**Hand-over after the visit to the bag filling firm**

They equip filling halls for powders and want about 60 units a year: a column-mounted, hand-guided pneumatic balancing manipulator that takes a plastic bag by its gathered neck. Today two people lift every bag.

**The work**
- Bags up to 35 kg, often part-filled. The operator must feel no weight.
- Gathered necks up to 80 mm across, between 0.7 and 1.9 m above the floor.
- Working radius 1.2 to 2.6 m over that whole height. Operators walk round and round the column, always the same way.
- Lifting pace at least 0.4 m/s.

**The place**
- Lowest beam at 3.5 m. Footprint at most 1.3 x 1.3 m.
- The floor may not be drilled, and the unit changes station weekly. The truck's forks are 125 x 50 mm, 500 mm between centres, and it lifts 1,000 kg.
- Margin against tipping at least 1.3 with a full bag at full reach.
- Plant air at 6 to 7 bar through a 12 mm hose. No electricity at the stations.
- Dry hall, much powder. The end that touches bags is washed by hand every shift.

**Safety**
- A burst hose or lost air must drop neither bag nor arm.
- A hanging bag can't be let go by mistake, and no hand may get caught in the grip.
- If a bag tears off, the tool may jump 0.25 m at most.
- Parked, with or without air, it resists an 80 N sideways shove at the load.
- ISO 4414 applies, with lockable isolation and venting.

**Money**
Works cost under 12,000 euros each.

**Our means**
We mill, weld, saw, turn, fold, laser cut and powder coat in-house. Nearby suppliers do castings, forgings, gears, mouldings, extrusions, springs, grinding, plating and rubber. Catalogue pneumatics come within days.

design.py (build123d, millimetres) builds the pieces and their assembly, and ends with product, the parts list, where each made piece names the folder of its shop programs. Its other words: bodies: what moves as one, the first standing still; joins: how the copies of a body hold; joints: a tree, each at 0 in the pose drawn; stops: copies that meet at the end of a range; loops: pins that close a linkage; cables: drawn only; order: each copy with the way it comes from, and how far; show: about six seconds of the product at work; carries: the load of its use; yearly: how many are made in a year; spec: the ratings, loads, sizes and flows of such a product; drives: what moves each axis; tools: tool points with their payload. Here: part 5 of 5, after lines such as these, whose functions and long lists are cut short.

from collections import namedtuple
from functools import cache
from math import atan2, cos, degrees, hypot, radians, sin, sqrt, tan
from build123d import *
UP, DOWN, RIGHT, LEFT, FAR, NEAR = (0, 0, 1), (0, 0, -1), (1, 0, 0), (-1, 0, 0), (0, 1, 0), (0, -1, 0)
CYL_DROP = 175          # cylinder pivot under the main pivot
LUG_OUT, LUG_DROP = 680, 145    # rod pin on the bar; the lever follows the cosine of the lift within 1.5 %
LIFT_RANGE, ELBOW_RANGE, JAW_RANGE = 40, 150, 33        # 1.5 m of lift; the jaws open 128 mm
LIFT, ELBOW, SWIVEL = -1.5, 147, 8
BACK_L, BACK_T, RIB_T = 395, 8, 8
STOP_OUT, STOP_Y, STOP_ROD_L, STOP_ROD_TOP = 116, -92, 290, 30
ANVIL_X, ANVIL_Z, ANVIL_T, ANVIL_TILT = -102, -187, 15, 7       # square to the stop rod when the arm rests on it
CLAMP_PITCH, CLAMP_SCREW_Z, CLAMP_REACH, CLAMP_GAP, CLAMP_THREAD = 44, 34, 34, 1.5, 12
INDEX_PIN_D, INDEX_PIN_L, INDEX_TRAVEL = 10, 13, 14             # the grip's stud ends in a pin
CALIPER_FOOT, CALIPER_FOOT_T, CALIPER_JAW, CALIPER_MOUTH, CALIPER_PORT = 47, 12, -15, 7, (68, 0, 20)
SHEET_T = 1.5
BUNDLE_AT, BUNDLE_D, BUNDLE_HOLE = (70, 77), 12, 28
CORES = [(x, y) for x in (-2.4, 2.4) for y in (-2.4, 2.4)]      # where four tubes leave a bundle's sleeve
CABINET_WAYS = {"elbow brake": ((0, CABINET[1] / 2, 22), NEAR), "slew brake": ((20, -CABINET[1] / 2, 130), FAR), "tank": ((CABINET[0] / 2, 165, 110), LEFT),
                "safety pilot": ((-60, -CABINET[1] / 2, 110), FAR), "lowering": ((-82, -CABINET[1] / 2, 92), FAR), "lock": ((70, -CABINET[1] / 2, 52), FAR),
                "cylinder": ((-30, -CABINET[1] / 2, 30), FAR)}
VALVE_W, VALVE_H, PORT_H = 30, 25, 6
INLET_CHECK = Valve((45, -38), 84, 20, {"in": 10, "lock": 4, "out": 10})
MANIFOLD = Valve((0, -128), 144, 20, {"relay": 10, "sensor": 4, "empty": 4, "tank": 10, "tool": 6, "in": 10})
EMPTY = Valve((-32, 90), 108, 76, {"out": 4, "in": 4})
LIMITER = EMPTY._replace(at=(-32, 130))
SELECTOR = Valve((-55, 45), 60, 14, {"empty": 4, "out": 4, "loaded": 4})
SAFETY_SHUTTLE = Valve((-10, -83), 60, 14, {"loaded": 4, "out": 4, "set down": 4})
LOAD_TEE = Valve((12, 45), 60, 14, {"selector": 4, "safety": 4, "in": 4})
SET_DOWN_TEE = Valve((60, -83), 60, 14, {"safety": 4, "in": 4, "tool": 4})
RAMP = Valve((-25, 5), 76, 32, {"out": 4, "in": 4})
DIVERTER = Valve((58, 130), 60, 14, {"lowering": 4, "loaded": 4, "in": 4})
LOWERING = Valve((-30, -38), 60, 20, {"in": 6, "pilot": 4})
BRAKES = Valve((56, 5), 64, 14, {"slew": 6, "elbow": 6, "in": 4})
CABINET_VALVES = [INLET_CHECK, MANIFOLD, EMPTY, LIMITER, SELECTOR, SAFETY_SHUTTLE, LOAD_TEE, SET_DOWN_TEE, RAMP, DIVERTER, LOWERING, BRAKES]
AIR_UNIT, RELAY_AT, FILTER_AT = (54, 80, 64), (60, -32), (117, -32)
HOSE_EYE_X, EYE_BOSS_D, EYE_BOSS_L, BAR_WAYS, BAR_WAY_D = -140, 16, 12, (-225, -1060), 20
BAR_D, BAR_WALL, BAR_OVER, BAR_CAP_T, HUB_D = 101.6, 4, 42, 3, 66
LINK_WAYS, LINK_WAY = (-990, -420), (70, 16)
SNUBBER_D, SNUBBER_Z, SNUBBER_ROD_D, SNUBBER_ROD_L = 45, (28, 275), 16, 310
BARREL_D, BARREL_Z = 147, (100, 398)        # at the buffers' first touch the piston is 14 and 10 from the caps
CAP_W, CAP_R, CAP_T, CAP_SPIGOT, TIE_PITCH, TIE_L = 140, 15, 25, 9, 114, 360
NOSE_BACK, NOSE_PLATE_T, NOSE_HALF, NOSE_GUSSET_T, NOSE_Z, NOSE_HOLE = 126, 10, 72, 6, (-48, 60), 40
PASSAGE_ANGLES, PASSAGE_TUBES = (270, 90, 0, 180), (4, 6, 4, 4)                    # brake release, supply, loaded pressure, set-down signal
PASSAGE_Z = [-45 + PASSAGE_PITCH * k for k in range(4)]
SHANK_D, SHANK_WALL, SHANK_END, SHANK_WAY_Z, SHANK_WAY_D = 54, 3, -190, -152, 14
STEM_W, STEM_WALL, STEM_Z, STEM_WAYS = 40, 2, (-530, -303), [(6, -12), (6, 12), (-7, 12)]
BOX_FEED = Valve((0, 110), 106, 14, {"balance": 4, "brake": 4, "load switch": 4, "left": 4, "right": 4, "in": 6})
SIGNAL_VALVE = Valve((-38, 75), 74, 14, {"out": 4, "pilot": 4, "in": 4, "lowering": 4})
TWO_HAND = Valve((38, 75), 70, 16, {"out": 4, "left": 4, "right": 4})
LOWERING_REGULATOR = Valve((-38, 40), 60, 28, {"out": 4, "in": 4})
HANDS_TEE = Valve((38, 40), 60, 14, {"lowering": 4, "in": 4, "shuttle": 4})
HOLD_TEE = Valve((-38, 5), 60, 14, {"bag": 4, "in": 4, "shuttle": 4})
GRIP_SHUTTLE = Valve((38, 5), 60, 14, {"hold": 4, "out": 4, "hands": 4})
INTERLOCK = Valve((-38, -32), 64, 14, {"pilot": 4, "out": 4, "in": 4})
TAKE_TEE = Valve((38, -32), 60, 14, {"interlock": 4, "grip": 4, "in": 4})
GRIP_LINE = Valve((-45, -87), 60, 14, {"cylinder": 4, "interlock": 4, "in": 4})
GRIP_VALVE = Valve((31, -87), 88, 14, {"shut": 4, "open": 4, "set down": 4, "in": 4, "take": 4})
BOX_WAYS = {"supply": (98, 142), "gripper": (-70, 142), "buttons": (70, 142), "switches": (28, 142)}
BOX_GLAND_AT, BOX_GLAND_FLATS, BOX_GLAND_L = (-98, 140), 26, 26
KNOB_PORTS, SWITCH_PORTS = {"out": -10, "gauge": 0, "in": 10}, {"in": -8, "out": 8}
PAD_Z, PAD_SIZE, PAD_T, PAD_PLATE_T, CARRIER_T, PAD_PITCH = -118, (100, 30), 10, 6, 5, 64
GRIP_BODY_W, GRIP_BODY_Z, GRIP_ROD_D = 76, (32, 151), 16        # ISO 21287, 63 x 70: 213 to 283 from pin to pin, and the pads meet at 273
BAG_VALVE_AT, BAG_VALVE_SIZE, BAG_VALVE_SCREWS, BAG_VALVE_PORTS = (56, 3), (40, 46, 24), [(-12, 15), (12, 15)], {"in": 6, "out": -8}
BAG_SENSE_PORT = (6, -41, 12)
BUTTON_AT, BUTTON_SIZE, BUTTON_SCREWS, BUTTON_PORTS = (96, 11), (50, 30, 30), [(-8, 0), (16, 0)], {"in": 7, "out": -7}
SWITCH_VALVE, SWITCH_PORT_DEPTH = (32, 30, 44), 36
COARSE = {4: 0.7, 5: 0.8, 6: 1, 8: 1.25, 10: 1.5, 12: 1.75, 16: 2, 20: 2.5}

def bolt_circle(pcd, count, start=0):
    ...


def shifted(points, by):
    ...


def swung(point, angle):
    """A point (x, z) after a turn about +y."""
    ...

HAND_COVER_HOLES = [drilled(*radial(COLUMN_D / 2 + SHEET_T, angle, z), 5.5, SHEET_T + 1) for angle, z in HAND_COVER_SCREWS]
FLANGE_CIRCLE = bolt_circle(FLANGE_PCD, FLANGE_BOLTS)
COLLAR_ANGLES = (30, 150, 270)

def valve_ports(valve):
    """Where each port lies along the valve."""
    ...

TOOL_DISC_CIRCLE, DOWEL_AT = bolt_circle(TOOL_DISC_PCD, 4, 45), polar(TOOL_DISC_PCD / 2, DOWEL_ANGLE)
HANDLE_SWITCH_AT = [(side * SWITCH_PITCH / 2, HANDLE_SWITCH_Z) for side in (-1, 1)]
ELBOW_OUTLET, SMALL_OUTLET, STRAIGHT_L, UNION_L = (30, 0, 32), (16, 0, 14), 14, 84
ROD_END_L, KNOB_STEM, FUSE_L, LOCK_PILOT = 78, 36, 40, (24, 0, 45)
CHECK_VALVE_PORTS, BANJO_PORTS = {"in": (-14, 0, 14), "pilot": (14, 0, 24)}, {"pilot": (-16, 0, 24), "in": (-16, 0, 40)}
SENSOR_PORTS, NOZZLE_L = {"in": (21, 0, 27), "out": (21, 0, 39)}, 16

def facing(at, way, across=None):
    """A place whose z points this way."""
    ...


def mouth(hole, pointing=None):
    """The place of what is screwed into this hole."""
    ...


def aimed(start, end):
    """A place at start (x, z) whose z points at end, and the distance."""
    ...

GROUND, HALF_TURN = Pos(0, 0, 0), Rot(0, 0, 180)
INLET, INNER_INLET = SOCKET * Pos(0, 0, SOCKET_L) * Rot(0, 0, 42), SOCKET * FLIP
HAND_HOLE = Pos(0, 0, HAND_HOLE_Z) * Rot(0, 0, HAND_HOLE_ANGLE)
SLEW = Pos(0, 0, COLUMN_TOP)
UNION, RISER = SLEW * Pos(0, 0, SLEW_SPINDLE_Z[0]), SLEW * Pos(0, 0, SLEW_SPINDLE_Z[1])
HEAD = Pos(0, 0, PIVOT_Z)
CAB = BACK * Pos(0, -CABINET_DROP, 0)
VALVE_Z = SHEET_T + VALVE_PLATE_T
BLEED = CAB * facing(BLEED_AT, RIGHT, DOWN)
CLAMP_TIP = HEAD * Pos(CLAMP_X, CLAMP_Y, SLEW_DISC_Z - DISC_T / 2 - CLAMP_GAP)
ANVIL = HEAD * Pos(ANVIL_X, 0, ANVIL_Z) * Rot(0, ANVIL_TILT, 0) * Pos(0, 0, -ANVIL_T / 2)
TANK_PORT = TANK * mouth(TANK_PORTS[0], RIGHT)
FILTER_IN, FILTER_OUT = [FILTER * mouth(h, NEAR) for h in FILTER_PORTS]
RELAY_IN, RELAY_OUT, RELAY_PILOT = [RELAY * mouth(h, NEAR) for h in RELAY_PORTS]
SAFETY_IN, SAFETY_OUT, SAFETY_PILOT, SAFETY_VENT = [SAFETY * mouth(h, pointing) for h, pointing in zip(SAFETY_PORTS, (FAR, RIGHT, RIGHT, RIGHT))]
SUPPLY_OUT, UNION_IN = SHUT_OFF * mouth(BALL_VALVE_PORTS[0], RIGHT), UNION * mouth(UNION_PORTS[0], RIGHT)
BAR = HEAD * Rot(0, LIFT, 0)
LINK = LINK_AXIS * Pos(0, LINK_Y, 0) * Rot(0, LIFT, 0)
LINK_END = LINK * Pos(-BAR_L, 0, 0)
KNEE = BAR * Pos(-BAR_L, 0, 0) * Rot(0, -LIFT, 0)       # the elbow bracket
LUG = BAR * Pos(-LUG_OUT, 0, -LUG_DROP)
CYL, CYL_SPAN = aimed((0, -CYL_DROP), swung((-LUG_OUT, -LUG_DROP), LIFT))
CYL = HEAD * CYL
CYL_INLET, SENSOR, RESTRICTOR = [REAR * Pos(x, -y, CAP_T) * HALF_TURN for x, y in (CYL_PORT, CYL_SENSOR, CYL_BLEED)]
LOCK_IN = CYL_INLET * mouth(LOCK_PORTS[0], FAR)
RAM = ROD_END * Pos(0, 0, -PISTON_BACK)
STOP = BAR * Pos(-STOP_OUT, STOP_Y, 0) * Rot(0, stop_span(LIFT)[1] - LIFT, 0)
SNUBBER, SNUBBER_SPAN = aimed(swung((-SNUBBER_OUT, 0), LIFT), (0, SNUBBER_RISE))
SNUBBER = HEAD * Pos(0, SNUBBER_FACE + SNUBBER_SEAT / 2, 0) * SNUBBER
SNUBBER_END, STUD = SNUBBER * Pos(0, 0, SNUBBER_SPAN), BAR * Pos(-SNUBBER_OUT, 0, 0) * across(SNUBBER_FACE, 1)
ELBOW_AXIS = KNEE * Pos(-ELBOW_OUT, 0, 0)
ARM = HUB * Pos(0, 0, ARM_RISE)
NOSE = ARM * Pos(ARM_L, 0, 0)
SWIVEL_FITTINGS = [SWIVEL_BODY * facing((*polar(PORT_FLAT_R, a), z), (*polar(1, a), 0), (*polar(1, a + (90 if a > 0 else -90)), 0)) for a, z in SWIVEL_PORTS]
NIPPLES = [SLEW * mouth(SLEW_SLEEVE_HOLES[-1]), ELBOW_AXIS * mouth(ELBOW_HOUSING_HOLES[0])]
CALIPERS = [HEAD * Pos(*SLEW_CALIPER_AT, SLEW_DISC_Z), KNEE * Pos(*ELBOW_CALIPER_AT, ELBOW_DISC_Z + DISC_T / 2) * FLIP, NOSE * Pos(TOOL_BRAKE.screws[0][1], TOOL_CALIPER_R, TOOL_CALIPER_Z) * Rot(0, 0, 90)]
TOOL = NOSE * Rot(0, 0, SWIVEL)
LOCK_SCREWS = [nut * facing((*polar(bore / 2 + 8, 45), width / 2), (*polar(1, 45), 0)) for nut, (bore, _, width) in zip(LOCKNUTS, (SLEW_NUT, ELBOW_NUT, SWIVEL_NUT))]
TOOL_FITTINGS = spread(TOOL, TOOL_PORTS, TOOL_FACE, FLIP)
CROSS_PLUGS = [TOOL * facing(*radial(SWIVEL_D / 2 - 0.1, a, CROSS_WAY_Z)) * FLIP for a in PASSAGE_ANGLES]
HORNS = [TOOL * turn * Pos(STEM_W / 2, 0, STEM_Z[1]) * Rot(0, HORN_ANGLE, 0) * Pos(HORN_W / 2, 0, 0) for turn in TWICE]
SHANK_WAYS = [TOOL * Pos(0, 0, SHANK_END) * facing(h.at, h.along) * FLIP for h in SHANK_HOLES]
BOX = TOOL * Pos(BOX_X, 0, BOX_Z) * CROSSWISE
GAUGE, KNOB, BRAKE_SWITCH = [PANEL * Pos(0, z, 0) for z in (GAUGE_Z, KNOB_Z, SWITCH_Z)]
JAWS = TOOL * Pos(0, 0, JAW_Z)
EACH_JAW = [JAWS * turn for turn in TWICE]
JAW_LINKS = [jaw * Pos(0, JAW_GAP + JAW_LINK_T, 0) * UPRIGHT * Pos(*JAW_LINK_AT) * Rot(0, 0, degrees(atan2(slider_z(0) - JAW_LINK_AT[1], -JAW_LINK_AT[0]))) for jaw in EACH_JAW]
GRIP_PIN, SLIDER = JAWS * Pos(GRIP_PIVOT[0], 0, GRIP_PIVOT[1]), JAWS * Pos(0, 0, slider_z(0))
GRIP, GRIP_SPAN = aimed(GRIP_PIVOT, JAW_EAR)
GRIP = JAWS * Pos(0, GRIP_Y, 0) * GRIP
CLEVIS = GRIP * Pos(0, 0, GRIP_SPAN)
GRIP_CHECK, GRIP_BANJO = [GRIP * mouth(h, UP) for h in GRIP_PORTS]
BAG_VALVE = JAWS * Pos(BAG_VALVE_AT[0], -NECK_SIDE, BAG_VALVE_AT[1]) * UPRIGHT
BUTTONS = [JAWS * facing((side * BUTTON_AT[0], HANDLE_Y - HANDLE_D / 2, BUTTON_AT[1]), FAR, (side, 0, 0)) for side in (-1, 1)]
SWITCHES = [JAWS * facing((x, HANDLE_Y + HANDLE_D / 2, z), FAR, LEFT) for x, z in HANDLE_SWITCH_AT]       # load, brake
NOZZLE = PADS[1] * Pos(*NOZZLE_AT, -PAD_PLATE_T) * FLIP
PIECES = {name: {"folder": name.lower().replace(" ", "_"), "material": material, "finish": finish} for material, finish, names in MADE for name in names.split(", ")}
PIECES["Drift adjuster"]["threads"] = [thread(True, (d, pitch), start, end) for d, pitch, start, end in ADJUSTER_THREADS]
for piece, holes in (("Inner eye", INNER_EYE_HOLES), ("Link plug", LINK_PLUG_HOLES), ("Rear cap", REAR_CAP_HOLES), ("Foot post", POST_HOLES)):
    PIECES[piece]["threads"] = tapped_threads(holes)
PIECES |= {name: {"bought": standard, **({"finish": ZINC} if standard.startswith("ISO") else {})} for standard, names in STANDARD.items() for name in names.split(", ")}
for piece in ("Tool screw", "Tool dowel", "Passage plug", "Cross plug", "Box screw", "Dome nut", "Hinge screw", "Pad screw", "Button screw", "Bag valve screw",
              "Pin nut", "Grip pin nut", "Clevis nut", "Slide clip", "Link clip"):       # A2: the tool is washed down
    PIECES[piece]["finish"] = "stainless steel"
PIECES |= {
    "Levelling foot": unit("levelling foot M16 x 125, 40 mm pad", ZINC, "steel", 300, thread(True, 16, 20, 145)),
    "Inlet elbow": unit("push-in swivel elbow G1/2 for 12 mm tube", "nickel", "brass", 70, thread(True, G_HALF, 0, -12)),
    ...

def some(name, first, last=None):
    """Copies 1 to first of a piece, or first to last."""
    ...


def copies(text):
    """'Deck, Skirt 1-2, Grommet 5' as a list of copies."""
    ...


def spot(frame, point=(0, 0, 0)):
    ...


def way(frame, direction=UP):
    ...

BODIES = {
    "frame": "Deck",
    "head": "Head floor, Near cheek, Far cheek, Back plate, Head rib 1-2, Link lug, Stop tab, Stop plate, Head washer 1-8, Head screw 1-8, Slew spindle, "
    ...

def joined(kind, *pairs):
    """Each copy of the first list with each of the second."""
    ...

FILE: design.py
# Steel is MAG welded, the stainless tool TIG welded.
JOINS = joined(
    "weld",
    ("Deck", "Skirt 1-2, Ballast 1-2, Pocket wall 1-2, Spine, Foot post 1-4"), ("Skirt 1", "Skirt 2"), ("Spine", "Spine cap 1-2"), ("Pocket floor", "Pocket wall 1-2, Spine"),
    ("Column", "Foot plate, Column flange, Gusset 1-4, Inlet socket"), ("Foot plate", "Gusset 1-4"), ("Slew sleeve", "Slew flange"),
    ("Near cheek, Far cheek", "Head floor, Back plate"), ("Head floor", "Head rib 1-2"), ("Near cheek", "Head rib 1, Stop tab, Stop plate"),
    ("Far cheek", "Head rib 2, Snubber boss"), ("Back plate", "Link lug"), ("Stop tab", "Stop plate"),
    ("Bar tube", "Bar cap 1-2, Head hub, Elbow hub, Rod lug 1-2, Stop boss, Eye boss, Snubber stud"), ("Link tube", "Outer eye, Link plug"),
    ("Elbow web", "Elbow cheek 1-2, Lower shelf, Upper shelf"), ("Elbow housing", "Lower shelf, Upper shelf"), ("Elbow cheek 1", "Caliper seat"),
    ("Upper shelf", "Stop post"), ("Stop flange", "Elbow spindle, Stop dog"), ("Handle", "Button plate 1-2, Switch plate"),
    ("Arm tube", "Elbow spindle, Nose plate"), ("Nose plate, Nose top", "Nose gusset 1-2"), ("Nose plate", "Nose top"),
    ("Shank", "Tool disc, Shank plate"), ("Yoke", "Shank plate, Stem, Horn 1-2"), ("Stem", "Horn 1-2, Neck plate 1-2, Box bracket"), ("Handle lug 1-2", "Neck plate 2, Handle"),
    ("Jaw 1", "Pad carrier 1, Link stud 1"), ("Jaw 2", "Pad carrier 2, Link stud 2"),
) + joined(
    "press",
    ("Slew sleeve", "Slew bearing cup 1-2, Slew seal 1-2"), ("Elbow housing", "Elbow bearing cup 1-2, Elbow seal 1-2"),
    ("Swivel housing", "Swivel bearing outer, Lower bearing outer"), ("Swivel spindle", "Tool dowel"), ("Horn 1", "Horn plug 1"), ("Horn 2", "Horn plug 2"),
    ("Head hub", "Hub bearing outer 1-2"), ("Elbow hub", "Hub bearing outer 3-4"), ("Inner eye", "Eye bearing outer 1-2"), ("Outer eye", "Eye bearing outer 3-4"),
    ("Cylinder eye", "Eye bearing outer 5-6"), ("Gland", "Rod bush, Rod seal"), ("Jaw 1", "Jaw bush 1-2"), ("Jaw 2", "Jaw bush 3"),
    ("Jaw link 1", "Link bush 1-2"), ("Jaw link 2", "Link bush 3-4"), ("Cabinet", "Clinch nut 1-4"), ("Box tray", "Clinch nut 5-7"), ("Box cover", "Clinch nut 8-10"),
    ("Stop rod", "Lift buffer 1-2"), ("Stop eye", "Stop bush"), ("Stop plate", "Stop guide"), ("Stop post", "Elbow buffer"),
    ("Bar tube", "Bar bush 1-2"), ("Link tube", "Link grommet 1-2"), ("Slide pin", "Slide block 1-2"),
    ("Valve plate", "Cabinet bush"), ("Nose plate", "Nose bush"), ("Shank", "Shank bush 1-2"), ("Handle", "Handle plug 1-2"),
    ("Relay regulator", "Relay knob"), ("Filter regulator", "Filter knob"), ("Gauge", "Gauge dial"),       # they come fitted to their units, and knobs and hand turn
) + joined(
    "snap",
    ("Cabinet", "Grommet 1-7"), ("Box tray", "Grommet 8-11"), ("Box cover", "Blanking cap"), ("Slide pin", "Slide clip 1-2"), ("Link stud 1", "Link clip 1"), ("Link stud 2", "Link clip 2"),
    ("Inner eye", "Eye circlip 1"), ("Outer eye", "Eye circlip 2"), ("Cylinder eye", "Eye circlip 3"),
) + joined("glue", ("Pad plate 1", "Jaw pad 1"), ("Pad plate 2", "Jaw pad 2"))


def joint(name, kind, on, moves, frame, axis, **more):
    return {"name": name, "type": kind, "on": on, "moves": moves, "at": spot(frame), "axis": way(frame, axis), **more}


def pinned(first, second, frame, **more):
    return {"between": [first, second], "at": spot(frame), "axis": way(frame, FAR), **more}


def stroke(lift):
    return aimed((0, -CYL_DROP), swung((-LUG_OUT, -LUG_DROP), lift))[1] - CYL_SPAN


LOW, HIGH = stroke(-LIFT_RANGE), stroke(LIFT_RANGE)
UNFOLDED, FOLDED = -ELBOW_RANGE - ELBOW, ELBOW_RANGE - ELBOW
CLAMP_TURN = 360 * INDEX_TRAVEL / COARSE[CLAMP_THREAD]
JOINTS = [
    joint("slew", "hinge", "frame", "head", SLEW, UP),
    joint("lift", "hinge", "head", "bar", BAR, FAR),       # 40 degrees up and down from level, by the lift stroke
    joint("level", "hinge", "bar", "elbow", KNEE, FAR),
    joint("elbow", "hinge", "elbow", "arm", ELBOW_AXIS, UP, range=[UNFOLDED, FOLDED]),
    joint("swivel", "hinge", "arm", "tool", NOSE, UP),
    joint("grip", "hinge", "tool", "left jaw", JAWS, FAR, range=[0, JAW_RANGE]),
    joint("link swing", "hinge", "head", "link", LINK, FAR),
    joint("cylinder swing", "hinge", "head", "cylinder", CYL, FAR),
    joint("lift stroke", "slide", "cylinder", "piston", RAM, UP, range=[LOW, HIGH]),
    joint("stop rod swing", "hinge", "bar", "stop rod", STOP, FAR),
    joint("parking clamp", "screw", "head", "clamp", CLAMP_TIP, UP, pitch=COARSE[CLAMP_THREAD], range=[0, CLAMP_TURN]),
    joint("right jaw", "hinge", "tool", "right jaw", JAWS, FAR),
    joint("jaw slide", "slide", "tool", "slider", SLIDER, UP),
    joint("left link", "hinge", "left jaw", "left link", JAW_LINKS[0], UP),
    joint("right link", "hinge", "right jaw", "right link", JAW_LINKS[1], UP),
    joint("grip swing", "hinge", "tool", "grip cylinder", GRIP, FAR),
    joint("grip stroke", "slide", "grip cylinder", "grip rod", GRIP * Pos(0, 0, GRIP_BODY_Z[1]), UP),
    joint("snubber swing", "hinge", "bar", "snubber", SNUBBER, FAR),
    joint("snubber stroke", "slide", "snubber", "snubber rod", SNUBBER * Pos(0, 0, SNUBBER_Z[1]), UP),
]
LOOPS = [
    pinned("link", "elbow", LINK_END), pinned("piston", "bar", LUG), pinned("snubber rod", "head", SNUBBER_END),
    pinned("stop rod", "head", HEAD * Pos(ANVIL_X, STOP_Y, ANVIL_Z), type="slot", along=way(STOP)),
    pinned("left link", "slider", SLIDER), pinned("right link", "slider", SLIDER), pinned("grip rod", "left jaw", CLEVIS),
]
STOPS = [{"joint": name, "at": value, "between": copies(pair)} for name, value, pair in (
    ("lift stroke", LOW, "Lift buffer 1, Stop plate"), ("lift stroke", HIGH, "Lift buffer 2, Stop plate"), ("elbow", FOLDED, "Stop dog, Elbow buffer"),
    ("elbow", UNFOLDED, "Stop dog, Elbow buffer"), ("grip", 0, "Jaw pad 1-2"), ("parking clamp", CLAMP_TURN, "Clamp grip, Clamp jaw"))]


# ================================================================ order of assembly
def put(frame, direction, travel, *lots):
    """One step for each lot, all coming from the same side."""
    return [{"put": copies(lot), "from": way(frame, direction), "travel": travel} for lot in lots]


def led_in(frame, moves, *lots):
    """The same for a way of several moves, given from the place outward."""
    return [{"put": copies(lot), "path": [way(frame, move) for move in moves]} for lot in lots]


def laid_on(lot):
    return [{"put": copies(lot), "in_place": "wound"}]


def group(name, first, *runs):
    return [{"group": name, "steps": [{"put": copies(first)}, *sum(runs, [])]}]


def bearing_pair(kind, k):
    """Both bearings of a hub or eye; an eye has its circlip first, and its shim between them."""
    near, far = [put(GROUND, side, 30, f"{kind} bearing outer {n}, {kind} bearing inner {n}") for n, side in ((2 * k - 1, NEAR), (2 * k, FAR))]
    return near + far if kind == "Hub" else put(GROUND, FAR, 30, f"Eye circlip {k}") + near + put(GROUND, FAR, 30, f"Inner shim {k}") + far


def pin_up(pin, k):
    """Pushes a pivot pin home and screws its two end washers on."""
    return put(GROUND, FAR, 270, pin) + put(GROUND, NEAR, 30, f"End washer {k}", f"Pin screw {k}") + put(GROUND, FAR, 30, f"End washer {k + 1}", f"Pin screw {k + 1}")


G = GROUND
ORDER = sum([
    group("base", "Deck", put(G, DOWN, 200, "Spine", "Spine cap 1-2", "Ballast 1-2", "Foot post 1-4", "Pocket wall 1-2", "Pocket floor"),
          put(G, NEAR, 620, "Skirt 1"), put(G, FAR, 620, "Skirt 2"), put(G, DOWN, 160, "Foot nut 1-4", "Levelling foot 1-4")),
    [{"put": ["@base"]}],
    group("column", "Foot plate", put(G, UP, 100, "Column", "Gusset 1-4", "Column flange"), put(INLET, UP, 80, "Inlet socket", "Inlet elbow 1"),
          led_in(INNER_INLET, [(0, 0, 40), (-220, 0, 0)], "Inlet elbow 2")),
    put(G, UP, 100, "@column", "Foot washer 1-4", "Foot bolt 1-4"),
    *[group(f"{axis.lower()} nut", f"{axis} locknut", put(LOCK_SCREWS[k], UP, 15, f"Lock screw {k + 1}")) for k, axis in enumerate(("Slew", "Elbow", "Swivel"))],
    group("slew unit", "Slew flange", put(G, UP, 200, "Slew sleeve", "Stop collar"),
          *[put(Rot(0, 0, a), RIGHT, 30, f"Collar screw {k}") for k, a in enumerate(COLLAR_ANGLES, 1)],
          put(G, UP, 240, "Slew bearing cup 1, Slew bearing cone 1", "Slew seal 1", "Slew disc", "Disc screw 1-12", "Slew spindle"), put(NIPPLES[0], UP, 20, "Grease nipple 1"),
          put(G, DOWN, 100, "Slew bearing cup 2, Slew bearing cone 2", "Slew seal 2", "Slew seal ring", "@slew nut", "Union rotor, Union stator",
              "Stay post 1-2", "Union stay", "Stay screw 1-2", "Supply fitting 2")),
    put(G, UP, 150, "@slew unit"), put(G, UP, 210, "Flange screw 1-8"),
    *[led_in(G, [(0, 0, -30), (8 * x, 8 * y, 0)], f"Flange washer {k}", f"Flange nut {k}") for k, (x, y) in enumerate(FLANGE_CIRCLE, 1)],
    led_in(HAND_HOLE, [(5, 0, 0), (0, 0, -12), (80, 0, 0)], "Hand hole cover"),
    *[put(HAND_HOLE * mouth(h), UP, 20, f"Cover screw {k}") for k, h in enumerate(HAND_COVER_HOLES, 1)],
    group("head", "Back plate", put(G, LEFT, 60, "Link lug"), put(G, FAR, 60, "Far cheek", "Snubber boss"), put(G, NEAR, 60, "Head floor", "Near cheek", "Stop tab"),
          put(G, LEFT, 100, "Stop plate", "Head rib 1-2"), put(ANVIL, UP, 20, "Stop guide")),
    put(G, UP, 50, "@head", "Head washer 1-8", "Head screw 1-8", "Elbow fitting 1", "Caliper plate", "Plate screw 1-3"),
    put(G, RIGHT, 90, "Caliper carrier 1, Caliper 1, Brake pad 1-2"), put(G, UP, 30, "Caliper screw 1-4"),
    group("safety valve", "Safety valve", put(SAFETY_IN, UP, 20, "Port fitting 3"), put(SAFETY_OUT, UP, 20, "Hose fuse 1"), put(G, DOWN, 20, "Signal elbow 4, Small elbow 3")),
    put(G, NEAR, 90, "Clamp block", "Clamp jaw", "Clamp bolt 1-2", "@safety valve", "Safety valve screw 1-2"), put(G, DOWN, 35, "Clamp grip"),
    group("link", "Link tube", put(LINK, LEFT, 40, "Outer eye"), put(LINK, RIGHT, 60, "Link plug", "Fine nut 1", "Drift adjuster", "Adjuster nut", "Inner eye"),
          bearing_pair("Eye", 1), bearing_pair("Eye", 2), put(LINK, DOWN, 30, "Link grommet 1"), put(LINK, UP, 30, "Link grommet 2")),
    put(G, LEFT, 200, "@link", "Pivot spacer 5-6"), pin_up("Inner link pin", 5),
    group("piston", "Piston rod", put(CYL, DOWN, 50, "Rod O-ring", "Piston", "Piston screw", "Piston seal"), laid_on("Guide band")),
    group("front cap", "Front cap", put(CYL, DOWN, 20, "Cap O-ring 2"), put(CYL, UP, 100, "Gland", "Gland screw 1-4", "Rod bush", "Rod seal", "Silencer")),
    group("cylinder", "Rear cap", put(CYL, DOWN, 140, "Cylinder eye", "Eye screw 1-4"), bearing_pair("Eye", 3),
          put(CYL, DOWN, 140, "Lock valve", "Load sensing valve"), led_in(RESTRICTOR, [(0, 0, 10), (40, 0, 0)], "Bleed restrictor"), put(LOCK_IN, UP, 60, "Hose fuse 2"),
          put(CYL, UP, 400, "Cap O-ring 1", "Cylinder barrel", "@piston", "@front cap", "Tie rod 1-4", "Tie washer 1-4", "Tie nut 1-4", "Fine nut 2", "Rod end, Rod end ball")),
    put(G, LEFT, 220, "@cylinder"), put(G, UP, 260, "Cylinder spacer 1"), led_in(G, [(0, 0, -140), (0, -67, 0), (-400, 0, 0)], "Cylinder spacer 2"),
    put(G, UP, 260, "Pivot spacer 9-10"), pin_up("Head pin 2", 3),
    group("bar", "Bar tube", put(G, NEAR, 240, "Head hub", "Elbow hub", "Stop boss"), put(BAR, RIGHT, 20, "Bar cap 1"), put(BAR, LEFT, 20, "Bar cap 2"),
          put(BAR, DOWN, 40, "Rod lug 1", "Rod lug 2"), put(BAR, UP, 20, "Eye boss"), put(G, FAR, 30, "Snubber stud"),
          bearing_pair("Hub", 1), bearing_pair("Hub", 2), put(BAR, UP, 20, "Hose eye", "Bar bush 1-2")),
    group("stop rod", "Stop rod", put(STOP, UP, 120, "Lift buffer 1", "Stop washer 1", "Stop nut 1", "Stop locknut 1", "Stop locknut 3", "Stop eye"), put(G, NEAR, 30, "Stop bush")),
    put(STOP, UP, 440, "@stop rod"), put(G, (-1, 0, 1), 260, "@bar", "Pivot spacer 1-2"), pin_up("Head pin 1", 1),
    *[put(G, NEAR, 170, pin, f"End washer {k}", f"Pin screw {k}") + put(G, FAR, 30, f"End washer {k + 1}", f"Pin screw {k + 1}") for pin, k in (("Rod pin", 11), ("Stop pin", 13))],
    led_in(STOP, [(0, 0, -60), (-200, 0, 0)], "Lift buffer 2"),
    led_in(STOP, [(0, 0, -46), (-200, 0, 0)], "Stop washer 2", "Stop nut 2", "Stop locknut 2"),
    [put(G, FAR, 80, "Snubber, Snubber rod")[0] | {"turn": {"at": spot(SNUBBER), "axis": way(G, FAR), "angle": -15}}],
    put(G, FAR, 30, "End washer 17", "Pin screw 17"), pin_up("Rod pin 2", 15),
    group("arm", "Arm tube", put(ARM, LEFT, 60, "Elbow spindle"), put(ARM, RIGHT, 240, "Nose plate", "Nose top"), put(ARM, NEAR, 30, "Nose gusset 1"),
          put(G, UP, 130, "Nose gusset 2"), put(ARM, RIGHT, 220, "Nose bush"), put(G, DOWN, 190, "Stop flange", "Stop dog", "Elbow disc"), put(G, UP, 30, "Disc screw 13-19")),
    group("elbow", "Elbow housing", put(G, DOWN, 40, "Lower shelf"), put(G, UP, 50, "Upper shelf", "Stop post"), put(G, RIGHT, 60, "Elbow web"),
          put(G, NEAR, 40, "Elbow cheek 1"), put(G, FAR, 40, "Elbow cheek 2"), put(NIPPLES[1], UP, 20, "Grease nipple 2"),
          put(G, UP, 200, "Caliper seat", "Elbow buffer", "Elbow bearing cup 1, Elbow bearing cone 1", "Elbow seal 1", "@arm"),
          put(G, DOWN, 120, "Elbow bearing cup 2, Elbow bearing cone 2", "Elbow seal 2", "Elbow seal ring", "@elbow nut"),
          put(G, RIGHT, 110, "Caliper carrier 2, Caliper 2, Brake pad 3-4"), put(G, DOWN, 30, "Caliper screw 5-8")),
    put(G, LEFT, 120, "@elbow"), put(G, RIGHT, 70, "Pivot spacer 3-4"), put(G, DOWN, 60, "Pivot spacer 7"), pin_up("Elbow pin", 7),
    put(G, FAR, 20, "Pivot spacer 8"), pin_up("Outer link pin", 9),
    group("swivel spindle", "Swivel spindle", put(G, UP, 110, *[f"Swivel O-ring {k}" for k in range(1, 6)]),
          *[put(place, UP, 15, f"Cross plug {k}") for k, place in enumerate(CROSS_PLUGS, 1)], put(G, DOWN, 20, "Passage plug 1-4", "Tool dowel", "Signal fitting 1-3, Straight fitting")),
    group("swivel", "Swivel housing", put(G, DOWN, 130, "Lower bearing outer, Lower bearing inner", "@swivel spindle"),
          put(G, UP, 60, "Swivel bearing outer, Swivel bearing inner", "@swivel nut")),
    put(G, DOWN, 160, "@swivel", "Swivel washer 1-6", "Swivel screw 1-6"),
    *[put(place, UP, 20, name) for place, name in zip(SWIVEL_FITTINGS, ("Signal elbow 1", "Small elbow 1", "Signal elbow 2", "Signal elbow 3", "Small elbow 2"))],
    *[group(f"{side} link", f"Jaw link {k}", put(TOOL, FAR, 10, f"Link bush {2 * k - 1}-{2 * k}")) for k, side in ((1, "left"), (2, "right"))],
    *[group(f"{side} jaw", f"Jaw {k}", put(jaw, FAR, 30, f"Link stud {k}"), put(jaw, RIGHT, 40, f"Pad carrier {k}", f"Pad plate {k}", f"Jaw pad {k}"),
            put(jaw, LEFT, 20, f"Pad screw {2 * k - 1}-{2 * k}"), put(jaw, NEAR, 20, bushes), put(jaw, FAR, 30, f"@{side} link"), put(jaw, LEFT, 30, f"Link clip {k}"))
      for k, side, jaw, bushes in ((1, "left", EACH_JAW[0], "Jaw bush 1-2"), (2, "right", EACH_JAW[1], "Jaw bush 3"))],
    group("grip cylinder", "Grip cylinder, Grip rod", put(GRIP, RIGHT, 20, "Grip check valve, Grip banjo"), put(GRIP, UP, 40, "Clevis nut", "Clevis")),
    group("box cover", "Box cover", put(TOOL, FAR, 12, "Clinch nut 8-9"), put(TOOL, NEAR, 12, "Clinch nut 10"),
          put(TOOL, NEAR, 50, "Gauge, Gauge dial", "Balance knob", "Brake switch", "Blanking cap"), led_in(TOOL, [(0, 50, 0), (-130, 0, 0)], "Gauge nut", "Balance valve, Brake valve")),
    group("tool", "Stem", put(G, UP, 60, "Yoke", "Shank plate", "Shank", "Tool disc"), put(TOOL, RIGHT, 60, "Horn 1", "Box bracket"), put(TOOL, LEFT, 60, "Horn 2"),
          put(TOOL, NEAR, 30, "Neck plate 1"), put(TOOL, FAR, 30, "Neck plate 2", "Handle lug 1-2", "Handle", "Switch plate"), put(G, UP, 30, "Button plate 1-2"),
          put(TOOL, LEFT, 150, "@left jaw"), put(TOOL, RIGHT, 150, "@right jaw"), put(TOOL, (-1, 0, 1), 200, "Jaw spacer 1-2"),
          put(TOOL, NEAR, 80, "Jaw pin 1", "Slide pin", "Slide block 1"), put(TOOL, FAR, 30, "Slide block 2"), put(TOOL, LEFT, 20, "Slide clip 1-2"), put(TOOL, LEFT, 150, "@grip cylinder"),
          put(TOOL, RIGHT, 150, "Eye washer, Eye spacer"), *[led_in(TOOL, [(0, 0, 20), (0, 5 * y, 0)], f"Stem sleeve {k}") for k, (_, y) in enumerate(STEM_WAYS, 1)],
          put(TOOL, NEAR, 80, "Grip pin", "Clevis pin", "Bag valve", "Bag valve screw 1-2"), *[put(horn, UP, 20, f"Horn plug {k}") for k, horn in enumerate(HORNS, 1)],
          led_in(TOOL, [(0, 20, 0), (0, 0, 40), (0, 90, 0)], "Pin nut 1"), put(TOOL, FAR, 110, "Grip pin nut"), led_in(TOOL, [(0, 20, 0), (-80, 0, 0)], "Pin nut 2"),
          *[led_in(TOOL, [(2.5 * x, 0, 0), (0, 100, 0)], valve) for valve, (x, _) in zip(("Load valve", "Handle brake valve"), HANDLE_SWITCH_AT)],
          put(TOOL, FAR, 30, "Load switch, Brake switch 2"), put(NOZZLE, UP, 120, "Nozzle fitting"),
          put(TOOL, FAR, 40, "Button valve 1-2", "Button screw 1-4"), put(G, DOWN, 40, "Handle plug 1-2"),
          *[put(place, UP, 100, f"Shank bush {k}") for k, place in enumerate(SHANK_WAYS, 1)]),
    put(G, DOWN, 30, "@tool"), *[led_in(TOOL, [(0, 0, -125), (0, 6 * y, 0)], f"Tool screw {k}") for k, (_, y) in enumerate(TOOL_DISC_CIRCLE, 1)],
    put(NOSE, FAR, 60, "Brake post", "Tool caliper carrier, Tool caliper, Tool brake pad 1-2"), put(G, UP, 120, "Post screw 1-2"),
    group("box tray", "Box tray", put(TOOL, FAR, 12, "Clinch nut 5-6"), put(TOOL, NEAR, 12, "Clinch nut 7"), put(BOX, DOWN, 12, "Grommet 8-11", "Tube gland"),
          put(BOX, UP, 40, "Gland nut")),
    put(BOX, UP, 60, "@box tray", "Box plate", "Box screw 1-4", "Supply block, Two hand block, Grip valve, Interlock valve, Signal valve, Lowering regulator, Shuttle valve 3, Signal tee 3-6",
        "Valve screw 25-46", "@box cover"), put(BOX, DOWN, 15, "Dome nut 1-4"),
    put(TOOL, NEAR, 20, "Box hinge 1-2", "Hinge screw 1-2, Hinge screw 4-5"), put(TOOL, FAR, 20, "Box catch", "Hinge screw 3, Hinge screw 6"),
    group("filter", "Filter regulator, Filter knob", put(FILTER_IN, UP, 20, "Elbow fitting 3"), put(FILTER_OUT, UP, 20, "Port fitting 1")),
    group("relay", "Relay regulator, Relay knob", put(RELAY_OUT, UP, 20, "Elbow fitting 4"), put(RELAY_IN, UP, 20, "Port fitting 2, Signal fitting 4")),
    group("cabinet", "Cabinet", put(G, FAR, 12, "Clinch nut 1-2"), put(G, NEAR, 12, "Clinch nut 3-4"),
          *[put(CAB * facing(*hole), DOWN, 12, f"Grommet {k}") for k, hole in enumerate(CABINET_WAYS.values(), 1)],
          put(G, NEAR, 30, "@relay", "@filter"), led_in(CAB, [(30, 0, 0), (0, 0, 150)], "Air unit screw 1-4")),
    put(CAB, UP, 200, "@cabinet", "Valve plate", "Case screw 1-4, Cabinet bush",
        "Inlet check valve, Manifold, Pilot regulator 1-2, Shuttle valve 1-2, Signal tee 1-2, Ramp valve, Diverter valve, Lowering valve, Brake distributor",
        "Valve screw 1-24"), led_in(CAB, [(-20, 0, 0), (0, 0, 100)], "Bleed valve"), put(BLEED, UP, 30, "Bleed switch"), put(CAB, UP, 200, "Cabinet lid"),
    put(G, NEAR, 20, "Lid screw 1-2"), put(G, FAR, 40, "Lid screw 3-4", "Tank", "Tank washer 1-2", "Tank screw 1-2", "Tank gauge"), put(G, UP, 30, "Elbow fitting 2"),
    put(G, DOWN, 20, "Dump valve"), put(G, LEFT, 140, "Elbow guard"), put(G, NEAR, 20, "Guard screw 1"), put(G, FAR, 20, "Guard screw 2"),
    put(G, UP, 50, "Shut-off valve"), put(SUPPLY_OUT, UP, 20, "Supply fitting 1"),
], [])

# ================================================================ air lines
def run(body, frame, radius, *corners):
    """Stations of a hose along straights through the corners, which it rounds with this radius."""
    points = [Vector(spot(frame, c)) for c in corners]
    ways = [(b - a).normalized() for a, b in zip(points, points[1:])]
    stations = [(points[0], ways[0])]
    for p, before, after in zip(points[1:], ways, ways[1:]):
        back = radius * tan(radians(before.get_angle(after)) / 2)
        inward = (after - before).normalized() * (hypot(radius, back) - radius)
        stations += [(p - before * back, before), (p + inward, (before + after).normalized()), (p + after * back, after)]
    stations.append((points[-1], ways[-1]))
    return [[body, list(p), list(w)] for k, (p, w) in enumerate(stations) if k == 0 or (p - stations[k - 1][0]).length > 0.5]


def seen(frame, other, point=(0, 0, 0)):
    """A point of the other frame in this one."""
    return tuple(spot(frame.inverse() * other, point))


def hose(d, *runs, finish="black rubber"):
    return {"d": d, "finish": finish, "through": sum(runs, [])}


def port(valve, name, height=VALVE_Z + VALVE_H + PORT_H - 2):
    return valve.at[0] + valve_ports(valve)[name], valve.at[1], height


def from_port(valve, name, height, *corners, then=()):
    """A hose that rises from a valve's port to this height in its case, and goes on through the corners."""
    d, (body, frame) = valve.ports[name], ("head", CAB) if valve in CABINET_VALVES else ("tool", BOX)
    return hose(d, run(body, frame, 3.1 * d, port(valve, name), port(valve, name, height), *corners), list(then))


def patch(first, outlet, second, inlet, height):
    """A hose that arches from one valve's port to another's."""
    return from_port(first, outlet, height, port(second, inlet, height), port(second, inlet))


def core(split, k, height=None):
    """Where one of a bundle's four cores leaves the sleeve, or a point straight on from there."""
    return *shifted(CORES, split)[k], split[2] if height is None else height


def to_bundle(valve, name, height, split, k):
    return from_port(valve, name, height, core(split, k, height), core(split, k))


def through_wall(name, inside, outside):
    at, inward = CABINET_WAYS[name]
    return [tuple(Vector(at) + Vector(inward) * depth) for depth in (inside, -outside)]


def into(frame, place, at, heading, ahead):
    """The last straight of a hose, in this frame, into the socket of a placed piece that opens this way."""
    return [seen(frame, place, Vector(at) + Vector(heading) * out) for out in (ahead, -2)]


def into_straight(frame, fitting, ahead, length=STRAIGHT_L):
    return into(frame, fitting, (0, 0, length), UP, ahead)


def into_panel(place, x, ahead=16, depth=44):
    return into(BOX, place, (x, 0, -depth - SHEET_T), DOWN, ahead)


def by_hinge(place, x, ahead, turn, lane, height, end):
    """A service loop to a valve in the box's cover: along the hinge in its lane from end to turn, and back to the port. The cover opens 110 degrees."""
    before, socket = into_panel(place, x, ahead)
    return [(lane, end, height), (lane, turn, height), (before[0], turn, height), before, socket]


def from_cylinder(k, place, at, *corners):
    """One of three tubes from the rear cap: a slack loop under the pivot, into the cabinet, and on through these corners there."""
    aside, up = THREE_TUBES[k]
    inside, outside = [(x + aside, y, z + up) for x, y, z in through_wall("cylinder", 30 - 2 * up, 40 + 2 * up)]
    return hose(4, run("cylinder", place, 13, *into(place, place, at, RIGHT, 6)[::-1]),
                run("head", CAB, 13, *[seen(CAB, HEAD, (44 + 8 * k, aside - 30, z)) for z in (-310, -360 - 2 * up)], outside, inside, *corners))


def to_swivel(k, hole, height, *corners):
    """Out of the box, and through these corners on the tool to a passage of the swivel."""
    return [(*hole, height), (*hole, -BOX_GLAND_L - 14), *[seen(BOX, TOOL, corner) for corner in corners], *into_straight(BOX, TOOL_FITTINGS[k], 3.5 * PASSAGE_TUBES[k])]


MOUTH = (ELBOW_OUTLET[0] - 2, *ELBOW_OUTLET[1:])
COUPLING, SPLIT_AT_NOSE, SPLIT_AT_NECK, SPLIT_AT_HANDLE = (-285, 60, 1040), (-NOSE_BACK - 20, 0, 0), (-6, -8, 330), (40, 50, 100)
SNAKED = [(BAR_WAYS[0] - 135 - 80 * k, 36 * (-1) ** k, 0) for k in range(8)]       # slack in the bar, which both its ends draw on
SPLIT_AT_SWITCHES, THREE_TUBES = (56, 40, 70), bolt_circle(5, 3, 90)
TO_TOOL = (*BUNDLE_AT, 40)
TO_GRIPPER, TO_BUTTONS, TO_SWITCHES = [(*BOX_WAYS[name], 20) for name in ("gripper", "buttons", "switches")]
SIGNAL_WAYS = shifted(THREE_TUBES, BOX_GLAND_AT)

# There are no electrics. One rail: shop air, 6 to 7 bar, about 20 normal litres a lift. The filter regulator is set 0.5 bar under it.
#   supply:   shut-off valve, column inlet, rotary union, slew spindle, filter regulator, inlet check valve and manifold, with the tank in reserve
#   lift:     manifold, relay regulator, safety valve, a hose fuse at each end of the flexing hose, lock valve, cylinder. The fuses shut if the hose
#             bursts. The lock valve's pilot is tapped ahead of the check valve: it shuts the cylinder as soon as the supply is under 5 bar, while
#             the tank still feeds the gripper
#   pilot:    the higher of the empty regulator (3.2 bar) and the loaded pressure from the tool, then the overload limiter (4.9 bar), the ramp valve
#             and the relay. The ramp is set to 1.6 bar/s both ways: a bag floats in about 1 s, and the fuses pass 190 Nl/min at level, 350 at the top
#   tool:     four cores (brake release, supply, command, set-down signal) through link, elbow spindle, arm and swivel. The command is the loaded
#             pressure, 2.4 bar for "lower", or none. Over 2.8 bar the diverter valve sends it to the pilot and the safety valve, else to the lowering
#             valve, and it vents the outlet that it doesn't feed
#   balance:  the knob on the box is the loaded regulator and the gauge shows it: 4.7 bar floats 35 kg, and each 10 kg less take 0.42 bar
#   take:     the load switch on the handle at "take" sets the grip valve to shut. Its air comes from the two-hand block, so the jaws move only while
#             both buttons, pressed within 0.5 s, are held. At 5 bar of grip the interlock valve gives the hold signal, which keeps the grip fed
#   loaded:   the hold signal feeds the bag valve. Film of any thickness covers its nozzle, and it turns the signal valve to the loaded pressure;
#             jaws shut on nothing, or a broken nozzle tube, let the air out and give no signal
#   lower:    at "release", both buttons give the 2.4 bar command while they are held. The lowering valve then vents 115 Nl/min: a standing bag is free
#             in 0.6 s low down, 1.1 s at level and 2 s at the top; a hanging one sinks at 200 mm/s and stays gripped
#   set down: the load sensing valve sits in the rear cap, behind lock valve and fuses, and gives its signal under 3.35 bar, when the floor bears the
#             bag. Only this signal sets the grip valve to open ("take" overrides it), so trapped air or a broken tube keeps the jaws shut
#   safety:   the loaded pressure or the set-down signal keeps the safety valve open. If the bag slips out, a signal tube breaks or the switch is
#             turned back in mid-air, it shuts: no more air reaches the cylinder, and its needle bypass lets a hanging bag sink at 50 mm/s
#   lost bag: the air in the cylinder throws the arm up until the snubber locks, at 0.5 to 0.6 m/s: from level or higher the tool jumps 0.1 m at most.
#             The snubber never bears a hanging bag, so it can't mislead the load sensing valve
#   brakes:   springs set all three calipers; the air that frees them passes the switch on the handle and the one on the box, and either sets them
#   lock-out: lock the shut-off valve; from behind the head, lock the bleed switch open, and the arm sinks on its buffer at 36 mm/s; lock the dump
#             valve open, and see the tank's gauge at 0. The bleed also lands a bag after loss of air. Its orifice is in the rear cap, so a broken
#             bleed tube lets the arm down no faster
CABLES = [
    hose(12, run("frame", G, 110, *into_straight(G, SUPPLY_OUT, 136)[::-1], (-590, 150, 240), (-425, 90, 660), COUPLING), finish="#2f6fc0 plastic"),
    hose(12, run("frame", G, 150, COUPLING, (-245, 51, 1149), *into(G, INLET, ELBOW_OUTLET, RIGHT, 100))),
    # The loop in the column lets the hose's end be drawn out of the hand hole.
    hose(12, run("frame", INNER_INLET, 38, MOUTH, (280, *ELBOW_OUTLET[1:]), (280, 0, 112), (150, 0, 112), *into_straight(INNER_INLET, UNION_IN, 76))),
    hose(10, run("head", HEAD, 31, *into(HEAD, RISER, ELBOW_OUTLET, RIGHT, 80)[::-1], *into(HEAD, FILTER_IN, ELBOW_OUTLET, RIGHT, 170))),
    from_port(INLET_CHECK, "in", FILTER_AT[0], into_straight(CAB, FILTER_OUT, 0)[1]),
    patch(INLET_CHECK, "out", MANIFOLD, "in", 124),
    from_port(MANIFOLD, "tank", 144, *through_wall("tank", 75, 99), *into(CAB, TANK_PORT, ELBOW_OUTLET, RIGHT, 45)),

    from_port(MANIFOLD, "relay", 78, *into_straight(CAB, RELAY_IN, 41)),
    hose(10, run("head", HEAD, 31, *into(HEAD, RELAY_OUT, ELBOW_OUTLET, RIGHT, 93)[::-1], into_straight(HEAD, SAFETY_IN, 0)[1])),
    hose(10, run("head", HEAD, 31, *into_straight(HEAD, SAFETY_OUT, 32, FUSE_L)[::-1], (-24, -46, -370), (-20, -8, -370)),
         run("cylinder", LOCK_IN, 31, *into_straight(LOCK_IN, LOCK_IN, 4, FUSE_L))),
    from_port(INLET_CHECK, "lock", 52, (88, -60, 52), *through_wall("lock", 30, 44), *[seen(CAB, HEAD, (-8, 64, z)) for z in (-366, -320)],
              then=run("cylinder", CYL_INLET, 13, *into(CYL_INLET, CYL_INLET, LOCK_PILOT, RIGHT, 40))),

    patch(MANIFOLD, "empty", EMPTY, "in", 104), patch(EMPTY, "out", SELECTOR, "empty", 60), patch(LOAD_TEE, "selector", SELECTOR, "loaded", 60),
    patch(SELECTOR, "out", LIMITER, "in", 72), patch(LIMITER, "out", RAMP, "in", 84), from_port(RAMP, "out", 68, *into_straight(CAB, RELAY_PILOT, 16)),
    from_cylinder(0, RESTRICTOR, SMALL_OUTLET, *into(CAB, BLEED, (0, 0, -44 - SHEET_T), DOWN, 50)),
    from_cylinder(1, SENSOR, SENSOR_PORTS["in"], (-36, -158, 64), port(MANIFOLD, "sensor", 64), port(MANIFOLD, "sensor")),
    from_cylinder(2, SENSOR, SENSOR_PORTS["out"], (66, -146, 62), port(SET_DOWN_TEE, "in", 62), port(SET_DOWN_TEE, "in")),
    patch(DIVERTER, "loaded", LOAD_TEE, "in", 76), patch(DIVERTER, "lowering", LOWERING, "pilot", 109),
    patch(SET_DOWN_TEE, "safety", SAFETY_SHUTTLE, "set down", 60), patch(LOAD_TEE, "safety", SAFETY_SHUTTLE, "loaded", 60),
    from_port(LOWERING, "in", 92, *through_wall("lowering", 40, 22), *into(CAB, SAFETY_VENT, SMALL_OUTLET, RIGHT, 110)),
    from_port(SAFETY_SHUTTLE, "out", 110, *through_wall("safety pilot", 40, 24), *into(CAB, SAFETY_PILOT, SMALL_OUTLET, RIGHT, 72)),

    from_port(BRAKES, "slew", 130, *through_wall("slew brake", 30, 70), *into(CAB, CALIPERS[0], CALIPER_PORT, RIGHT, 28)),
    from_port(BRAKES, "elbow", 62, (32, 110, 62), *through_wall("elbow brake", 26, 30), seen(CAB, HEAD, (0, 10, 122)),
              then=run("bar", BAR, 30, (HOSE_EYE_X + 14, 0, BAR_D / 2 + 52), (BAR_WAYS[0] + 32, 0, BAR_D / 2 + 52), (BAR_WAYS[0] - 22, 0, 12), (BAR_WAYS[0] - 80, 0, 12), *SNAKED,
                       (BAR_WAYS[1] + 80, 0, 12), (BAR_WAYS[1] + 28, 0, 12), (BAR_WAYS[1] - 9, 0, 61)) + run("elbow", KNEE, 19, *into(KNEE, CALIPERS[1], CALIPER_PORT, RIGHT, 4))),

    to_bundle(MANIFOLD, "tool", 94, TO_TOOL, 3), to_bundle(BRAKES, "in", 60, TO_TOOL, 0),
    to_bundle(DIVERTER, "in", 60, TO_TOOL, 1), to_bundle(SET_DOWN_TEE, "tool", 66, TO_TOOL, 2),
    hose(BUNDLE_D, run("head", CAB, 40, TO_TOOL, (*BUNDLE_AT, -BACK_T - 30)),
         run("link", LINK, 45, (-50, 0, 42), (-165, 0, 28), (-245, 90, 38), (LINK_WAYS[1] + 90, 0, 44), (LINK_WAYS[1] - 40, 0, 0), (LINK_WAYS[0] + 36, 0, 0), (LINK_WAYS[0] - 50, 0, -32)),
         run("elbow", ELBOW_AXIS, 37, (100, 8, -148), (52, 0, -116), (-3, 0, -87), (-3, 0, -40)),
         run("arm", ARM, 37, (-5.5, 0, -70), (-5.5, 0, 5), (120, 0, 5)), run("arm", NOSE, 37, (-400, 0, 0), SPLIT_AT_NOSE)),
    *[hose(d, run("arm", NOSE, 19, (SPLIT_AT_NOSE[0], aside, up), (-95 + 2 * aside, aside, up), (-48, -62, z), *into(NOSE, fitting, SMALL_OUTLET, RIGHT, 30)))
      for d, z, fitting, (up, aside) in zip(PASSAGE_TUBES, PASSAGE_Z, SWIVEL_FITTINGS, CORES)],
    hose(6, run("arm", NOSE, 19, *into(NOSE, SWIVEL_FITTINGS[4], SMALL_OUTLET, RIGHT, 10)[::-1], (60, 170, -66), *into(NOSE, CALIPERS[2], CALIPER_PORT, RIGHT, 28))),
    hose(4, run("tool", BOX, 13, *by_hinge(BRAKE_SWITCH, SWITCH_PORTS["out"], 19, 0, SIGNAL_WAYS[1][0], 48, 0)[:0:-1], *to_swivel(0, SIGNAL_WAYS[1], 48, (56, -96, -130)))),
    from_port(BOX_FEED, "in", 60, *to_swivel(1, BOX_WAYS["supply"], 60, (66, 98, -134))),
    from_port(SIGNAL_VALVE, "out", 100, *to_swivel(2, SIGNAL_WAYS[0], 100, (72, -84, -128))),
    from_port(GRIP_VALVE, "set down", 88, (-20, 96, 88), *to_swivel(3, SIGNAL_WAYS[2], 88, (52, 0, SHANK_WAY_Z), (-72, 0, SHANK_WAY_Z), (-72, 0, SHANK_WAY_Z + 30))),

    hose(4, run("tool", BOX, 13, core(TO_SWITCHES, 1), core(TO_SWITCHES, 1, 64), *by_hinge(BRAKE_SWITCH, SWITCH_PORTS["in"], 15, 12, -106, 62, 124))),
    from_port(BOX_FEED, "balance", 52, *by_hinge(KNOB, KNOB_PORTS["in"], 23, -56, -112, 52, BOX_FEED.at[1])),
    from_port(SIGNAL_VALVE, "in", 57, *by_hinge(KNOB, KNOB_PORTS["out"], 15, -50, -94, 57, 56)),
    hose(4, run("tool", BOX, 13, *into_panel(KNOB, KNOB_PORTS["gauge"])[::-1], *into_panel(GAUGE, 0, depth=40 - SHEET_T))),
    patch(TAKE_TEE, "grip", GRIP_VALVE, "take", 56), patch(TAKE_TEE, "interlock", INTERLOCK, "in", 56), patch(INTERLOCK, "out", HOLD_TEE, "in", 56),
    patch(HOLD_TEE, "shuttle", GRIP_SHUTTLE, "hold", 56), patch(HANDS_TEE, "shuttle", GRIP_SHUTTLE, "hands", 56), patch(GRIP_SHUTTLE, "out", GRIP_VALVE, "in", 66),
    patch(TWO_HAND, "out", HANDS_TEE, "in", 56), patch(HANDS_TEE, "lowering", LOWERING_REGULATOR, "in", 56), patch(LOWERING_REGULATOR, "out", SIGNAL_VALVE, "lowering", 56),
    patch(GRIP_VALVE, "shut", GRIP_LINE, "in", 56), patch(GRIP_LINE, "interlock", INTERLOCK, "pilot", 56),

    to_bundle(GRIP_LINE, "cylinder", 116, TO_GRIPPER, 1), to_bundle(GRIP_VALVE, "open", 110, TO_GRIPPER, 3),
    to_bundle(HOLD_TEE, "bag", 105, TO_GRIPPER, 0), to_bundle(SIGNAL_VALVE, "pilot", 56, TO_GRIPPER, 2),
    hose(10, run("tool", TOOL, 31, *into(TOOL, BOX, TO_GRIPPER, DOWN, 48)[::-1], (62, -18, -232), (*STEM_WAYS[0], -274), (*STEM_WAYS[0], -350),
                 *into(TOOL, JAWS, SPLIT_AT_NECK, UP, 50))),
    *[hose(4, run("tool", JAWS, 13, core(SPLIT_AT_NECK, k), core(SPLIT_AT_NECK, k, 304)), run("grip cylinder", GRIP, 13, *into(GRIP, place, at, LEFT, ahead)))
      for k, place, at, ahead in ((1, GRIP_CHECK, CHECK_VALVE_PORTS["in"], 4), (0, GRIP_BANJO, BANJO_PORTS["in"], 86))],
    hose(4, run("grip cylinder", GRIP, 13, into(GRIP, GRIP_BANJO, BANJO_PORTS["pilot"], LEFT, 0)[1], into(GRIP, GRIP_CHECK, CHECK_VALVE_PORTS["pilot"], RIGHT, 0)[1])),
    *[hose(4, run("tool", JAWS, 13, core(SPLIT_AT_NECK, k), core(SPLIT_AT_NECK, k, 293), (x, y, 293), (x, y, BAG_VALVE_AT[1] + z), (106, y, BAG_VALVE_AT[1] + z),
                  *into(JAWS, BAG_VALVE, (BAG_VALVE_SIZE[0] / 2, z, BAG_VALVE_SIZE[2] - 8), RIGHT, 30)))
      for k, x, y, z in ((2, 70, -13, BAG_VALVE_PORTS["in"]), (3, 66, -8, BAG_VALVE_PORTS["out"]))],
    hose(4, run("tool", JAWS, 13, *into(JAWS, BAG_VALVE, BAG_SENSE_PORT, NEAR, 2)[::-1]), run("right jaw", JAWS, 13, (50, -24, PAD_Z + 8), *into_straight(JAWS, NOZZLE, 22, NOZZLE_L))),

    to_bundle(BOX_FEED, "left", 80, TO_BUTTONS, 1), to_bundle(BOX_FEED, "right", 72, TO_BUTTONS, 0),
    to_bundle(TWO_HAND, "left", 90, TO_BUTTONS, 3), to_bundle(TWO_HAND, "right", 72, TO_BUTTONS, 2),
    hose(10, run("tool", TOOL, 31, *into(TOOL, BOX, TO_BUTTONS, DOWN, 48)[::-1], (62, 18, -232), (*STEM_WAYS[1], -274), (*STEM_WAYS[1], -350),
                 *[seen(TOOL, JAWS, corner) for corner in ((0, 10, 380), (0, 10, 282), (0, 62, 256))], *into(TOOL, JAWS, SPLIT_AT_HANDLE, UP, 50))),
    *[hose(4, run("tool", JAWS, 13, core(SPLIT_AT_HANDLE, k), core(SPLIT_AT_HANDLE, k, low), *into(JAWS, BUTTONS[side], (-BUTTON_SIZE[0] / 2, BUTTON_PORTS[name], BUTTON_SIZE[2] / 2), LEFT, ahead)))
      for k, low, side, name, ahead in ((1, 84, 0, "in", 84), (0, 76, 0, "out", 96), (2, 76, 1, "in", 28), (3, 84, 1, "out", 20))],

    to_bundle(BOX_FEED, "brake", 54, TO_SWITCHES, 0), to_bundle(BOX_FEED, "load switch", 66, TO_SWITCHES, 2), to_bundle(TAKE_TEE, "in", 100, TO_SWITCHES, 3),
    hose(10, run("tool", TOOL, 31, *into(TOOL, BOX, TO_SWITCHES, DOWN, 56)[::-1], (*STEM_WAYS[2], -256), (*STEM_WAYS[2], -350),
                 *[seen(TOOL, JAWS, corner) for corner in ((-11, 10, 380), (-11, 10, 282), (-11, 98, 256))], *into(TOOL, JAWS, SPLIT_AT_SWITCHES, UP, 110))),
    *[hose(4, run("tool", JAWS, 13, core(SPLIT_AT_SWITCHES, k), core(SPLIT_AT_SWITCHES, k, low),
                  *into(JAWS, SWITCHES[side], (SWITCH_PORTS[name], SWITCH_VALVE[1] / 2, -SWITCH_PORT_DEPTH), FAR, ahead)))
      for k, low, side, name, ahead in ((0, 40, 0, "out", 64), (1, 30, 0, "in", 52), (2, 22, 1, "out", 50), (3, 10, 1, "in", 30))],
]


# ================================================================ product
PAYLOAD, GRIP_POINT = 35, spot(JAWS, (0, 0, PAD_Z))
AIR_WAYS = [(spot(LOCK_IN, (0, 0, FUSE_L - 2)), spot(CYL, (0, 0, BARREL_Z[0] + CAP_SPIGOT + 2)), 8), (spot(UNION_IN, (0, 0, STRAIGHT_L - 2)), spot(RISER, MOUTH), 8),
            *[(spot(elbow, (SMALL_OUTLET[0] - 2, *SMALL_OUTLET[1:])), spot(fitting, (0, 0, STRAIGHT_L - 2)), tube - 2)
              for elbow, fitting, tube in zip(SWIVEL_FITTINGS, TOOL_FITTINGS, PASSAGE_TUBES)]]       # through cylinder cap, slew spindle and swivel
product = {
    "name": "Pneumatic balancing manipulator, 35 kg, with bag gripper",
    "yearly": 60,
    "pieces": PIECES,
    "bodies": {name: copies(text) for name, text in BODIES.items()},
    "joins": JOINS,
    "joints": JOINTS,
    "loops": LOOPS,
    "stops": STOPS,
    # Lift: 140 mm bore on a lever of 175 mm, 1615 N m and 22 degrees a second at the bar. Grip: 63 mm bore on a lever of 100 mm. Rated at 6 bar, peak at 7 bar.
    # In use the overload limiter holds the lift to 7.5 kN.
    # Slew, elbow and swivel have no drive: they are pushed by hand, out to a radius of 3095 mm. At a friction of 0.35 their spring brakes hold
    # 330, 240 and 18 N m: 105 N and 135 N at the outstretched tool.
    "drives": [{"joint": "lift stroke", "by": copies("Cylinder barrel, Piston"), "rated": 9230, "peak": 10770, "speed": 67},
               {"joint": "grip", "by": copies("Grip cylinder, Grip rod"), "rated": 186, "peak": 217, "speed": JAW_RANGE}],
    "tools": [{"on": "Neck plate-1", "at": GRIP_POINT, "payload_kg": PAYLOAD}],
    "carries": [{"on": some("Pad carrier", 2), "newtons": round(PAYLOAD * 9.81)}],
    "cables": CABLES,
    "order": ORDER,
    "show": [{"move": {"grip": JAW_RANGE, "lift stroke": stroke(-25)}, "seconds": 1.2}, {"move": {"grip": 0}, "seconds": 1},
             {"move": {"lift stroke": stroke(15)}, "seconds": 1.9}, {"move": {"slew": 35, "elbow": -90, "swivel": 90}, "seconds": 2},
             {"move": {"lift stroke": stroke(-21)}, "seconds": 1.7}, {"move": {"grip": JAW_RANGE}, "seconds": 1}],
    "spec": {"grams": 680000,
             "loads": [{"in": "Cylinder barrel-1", "bar": 7}],
             "flows": [{"of": "air", "bar": 7, "in": start, "out": end, "bore": bore} for start, end, bore in AIR_WAYS]},
}
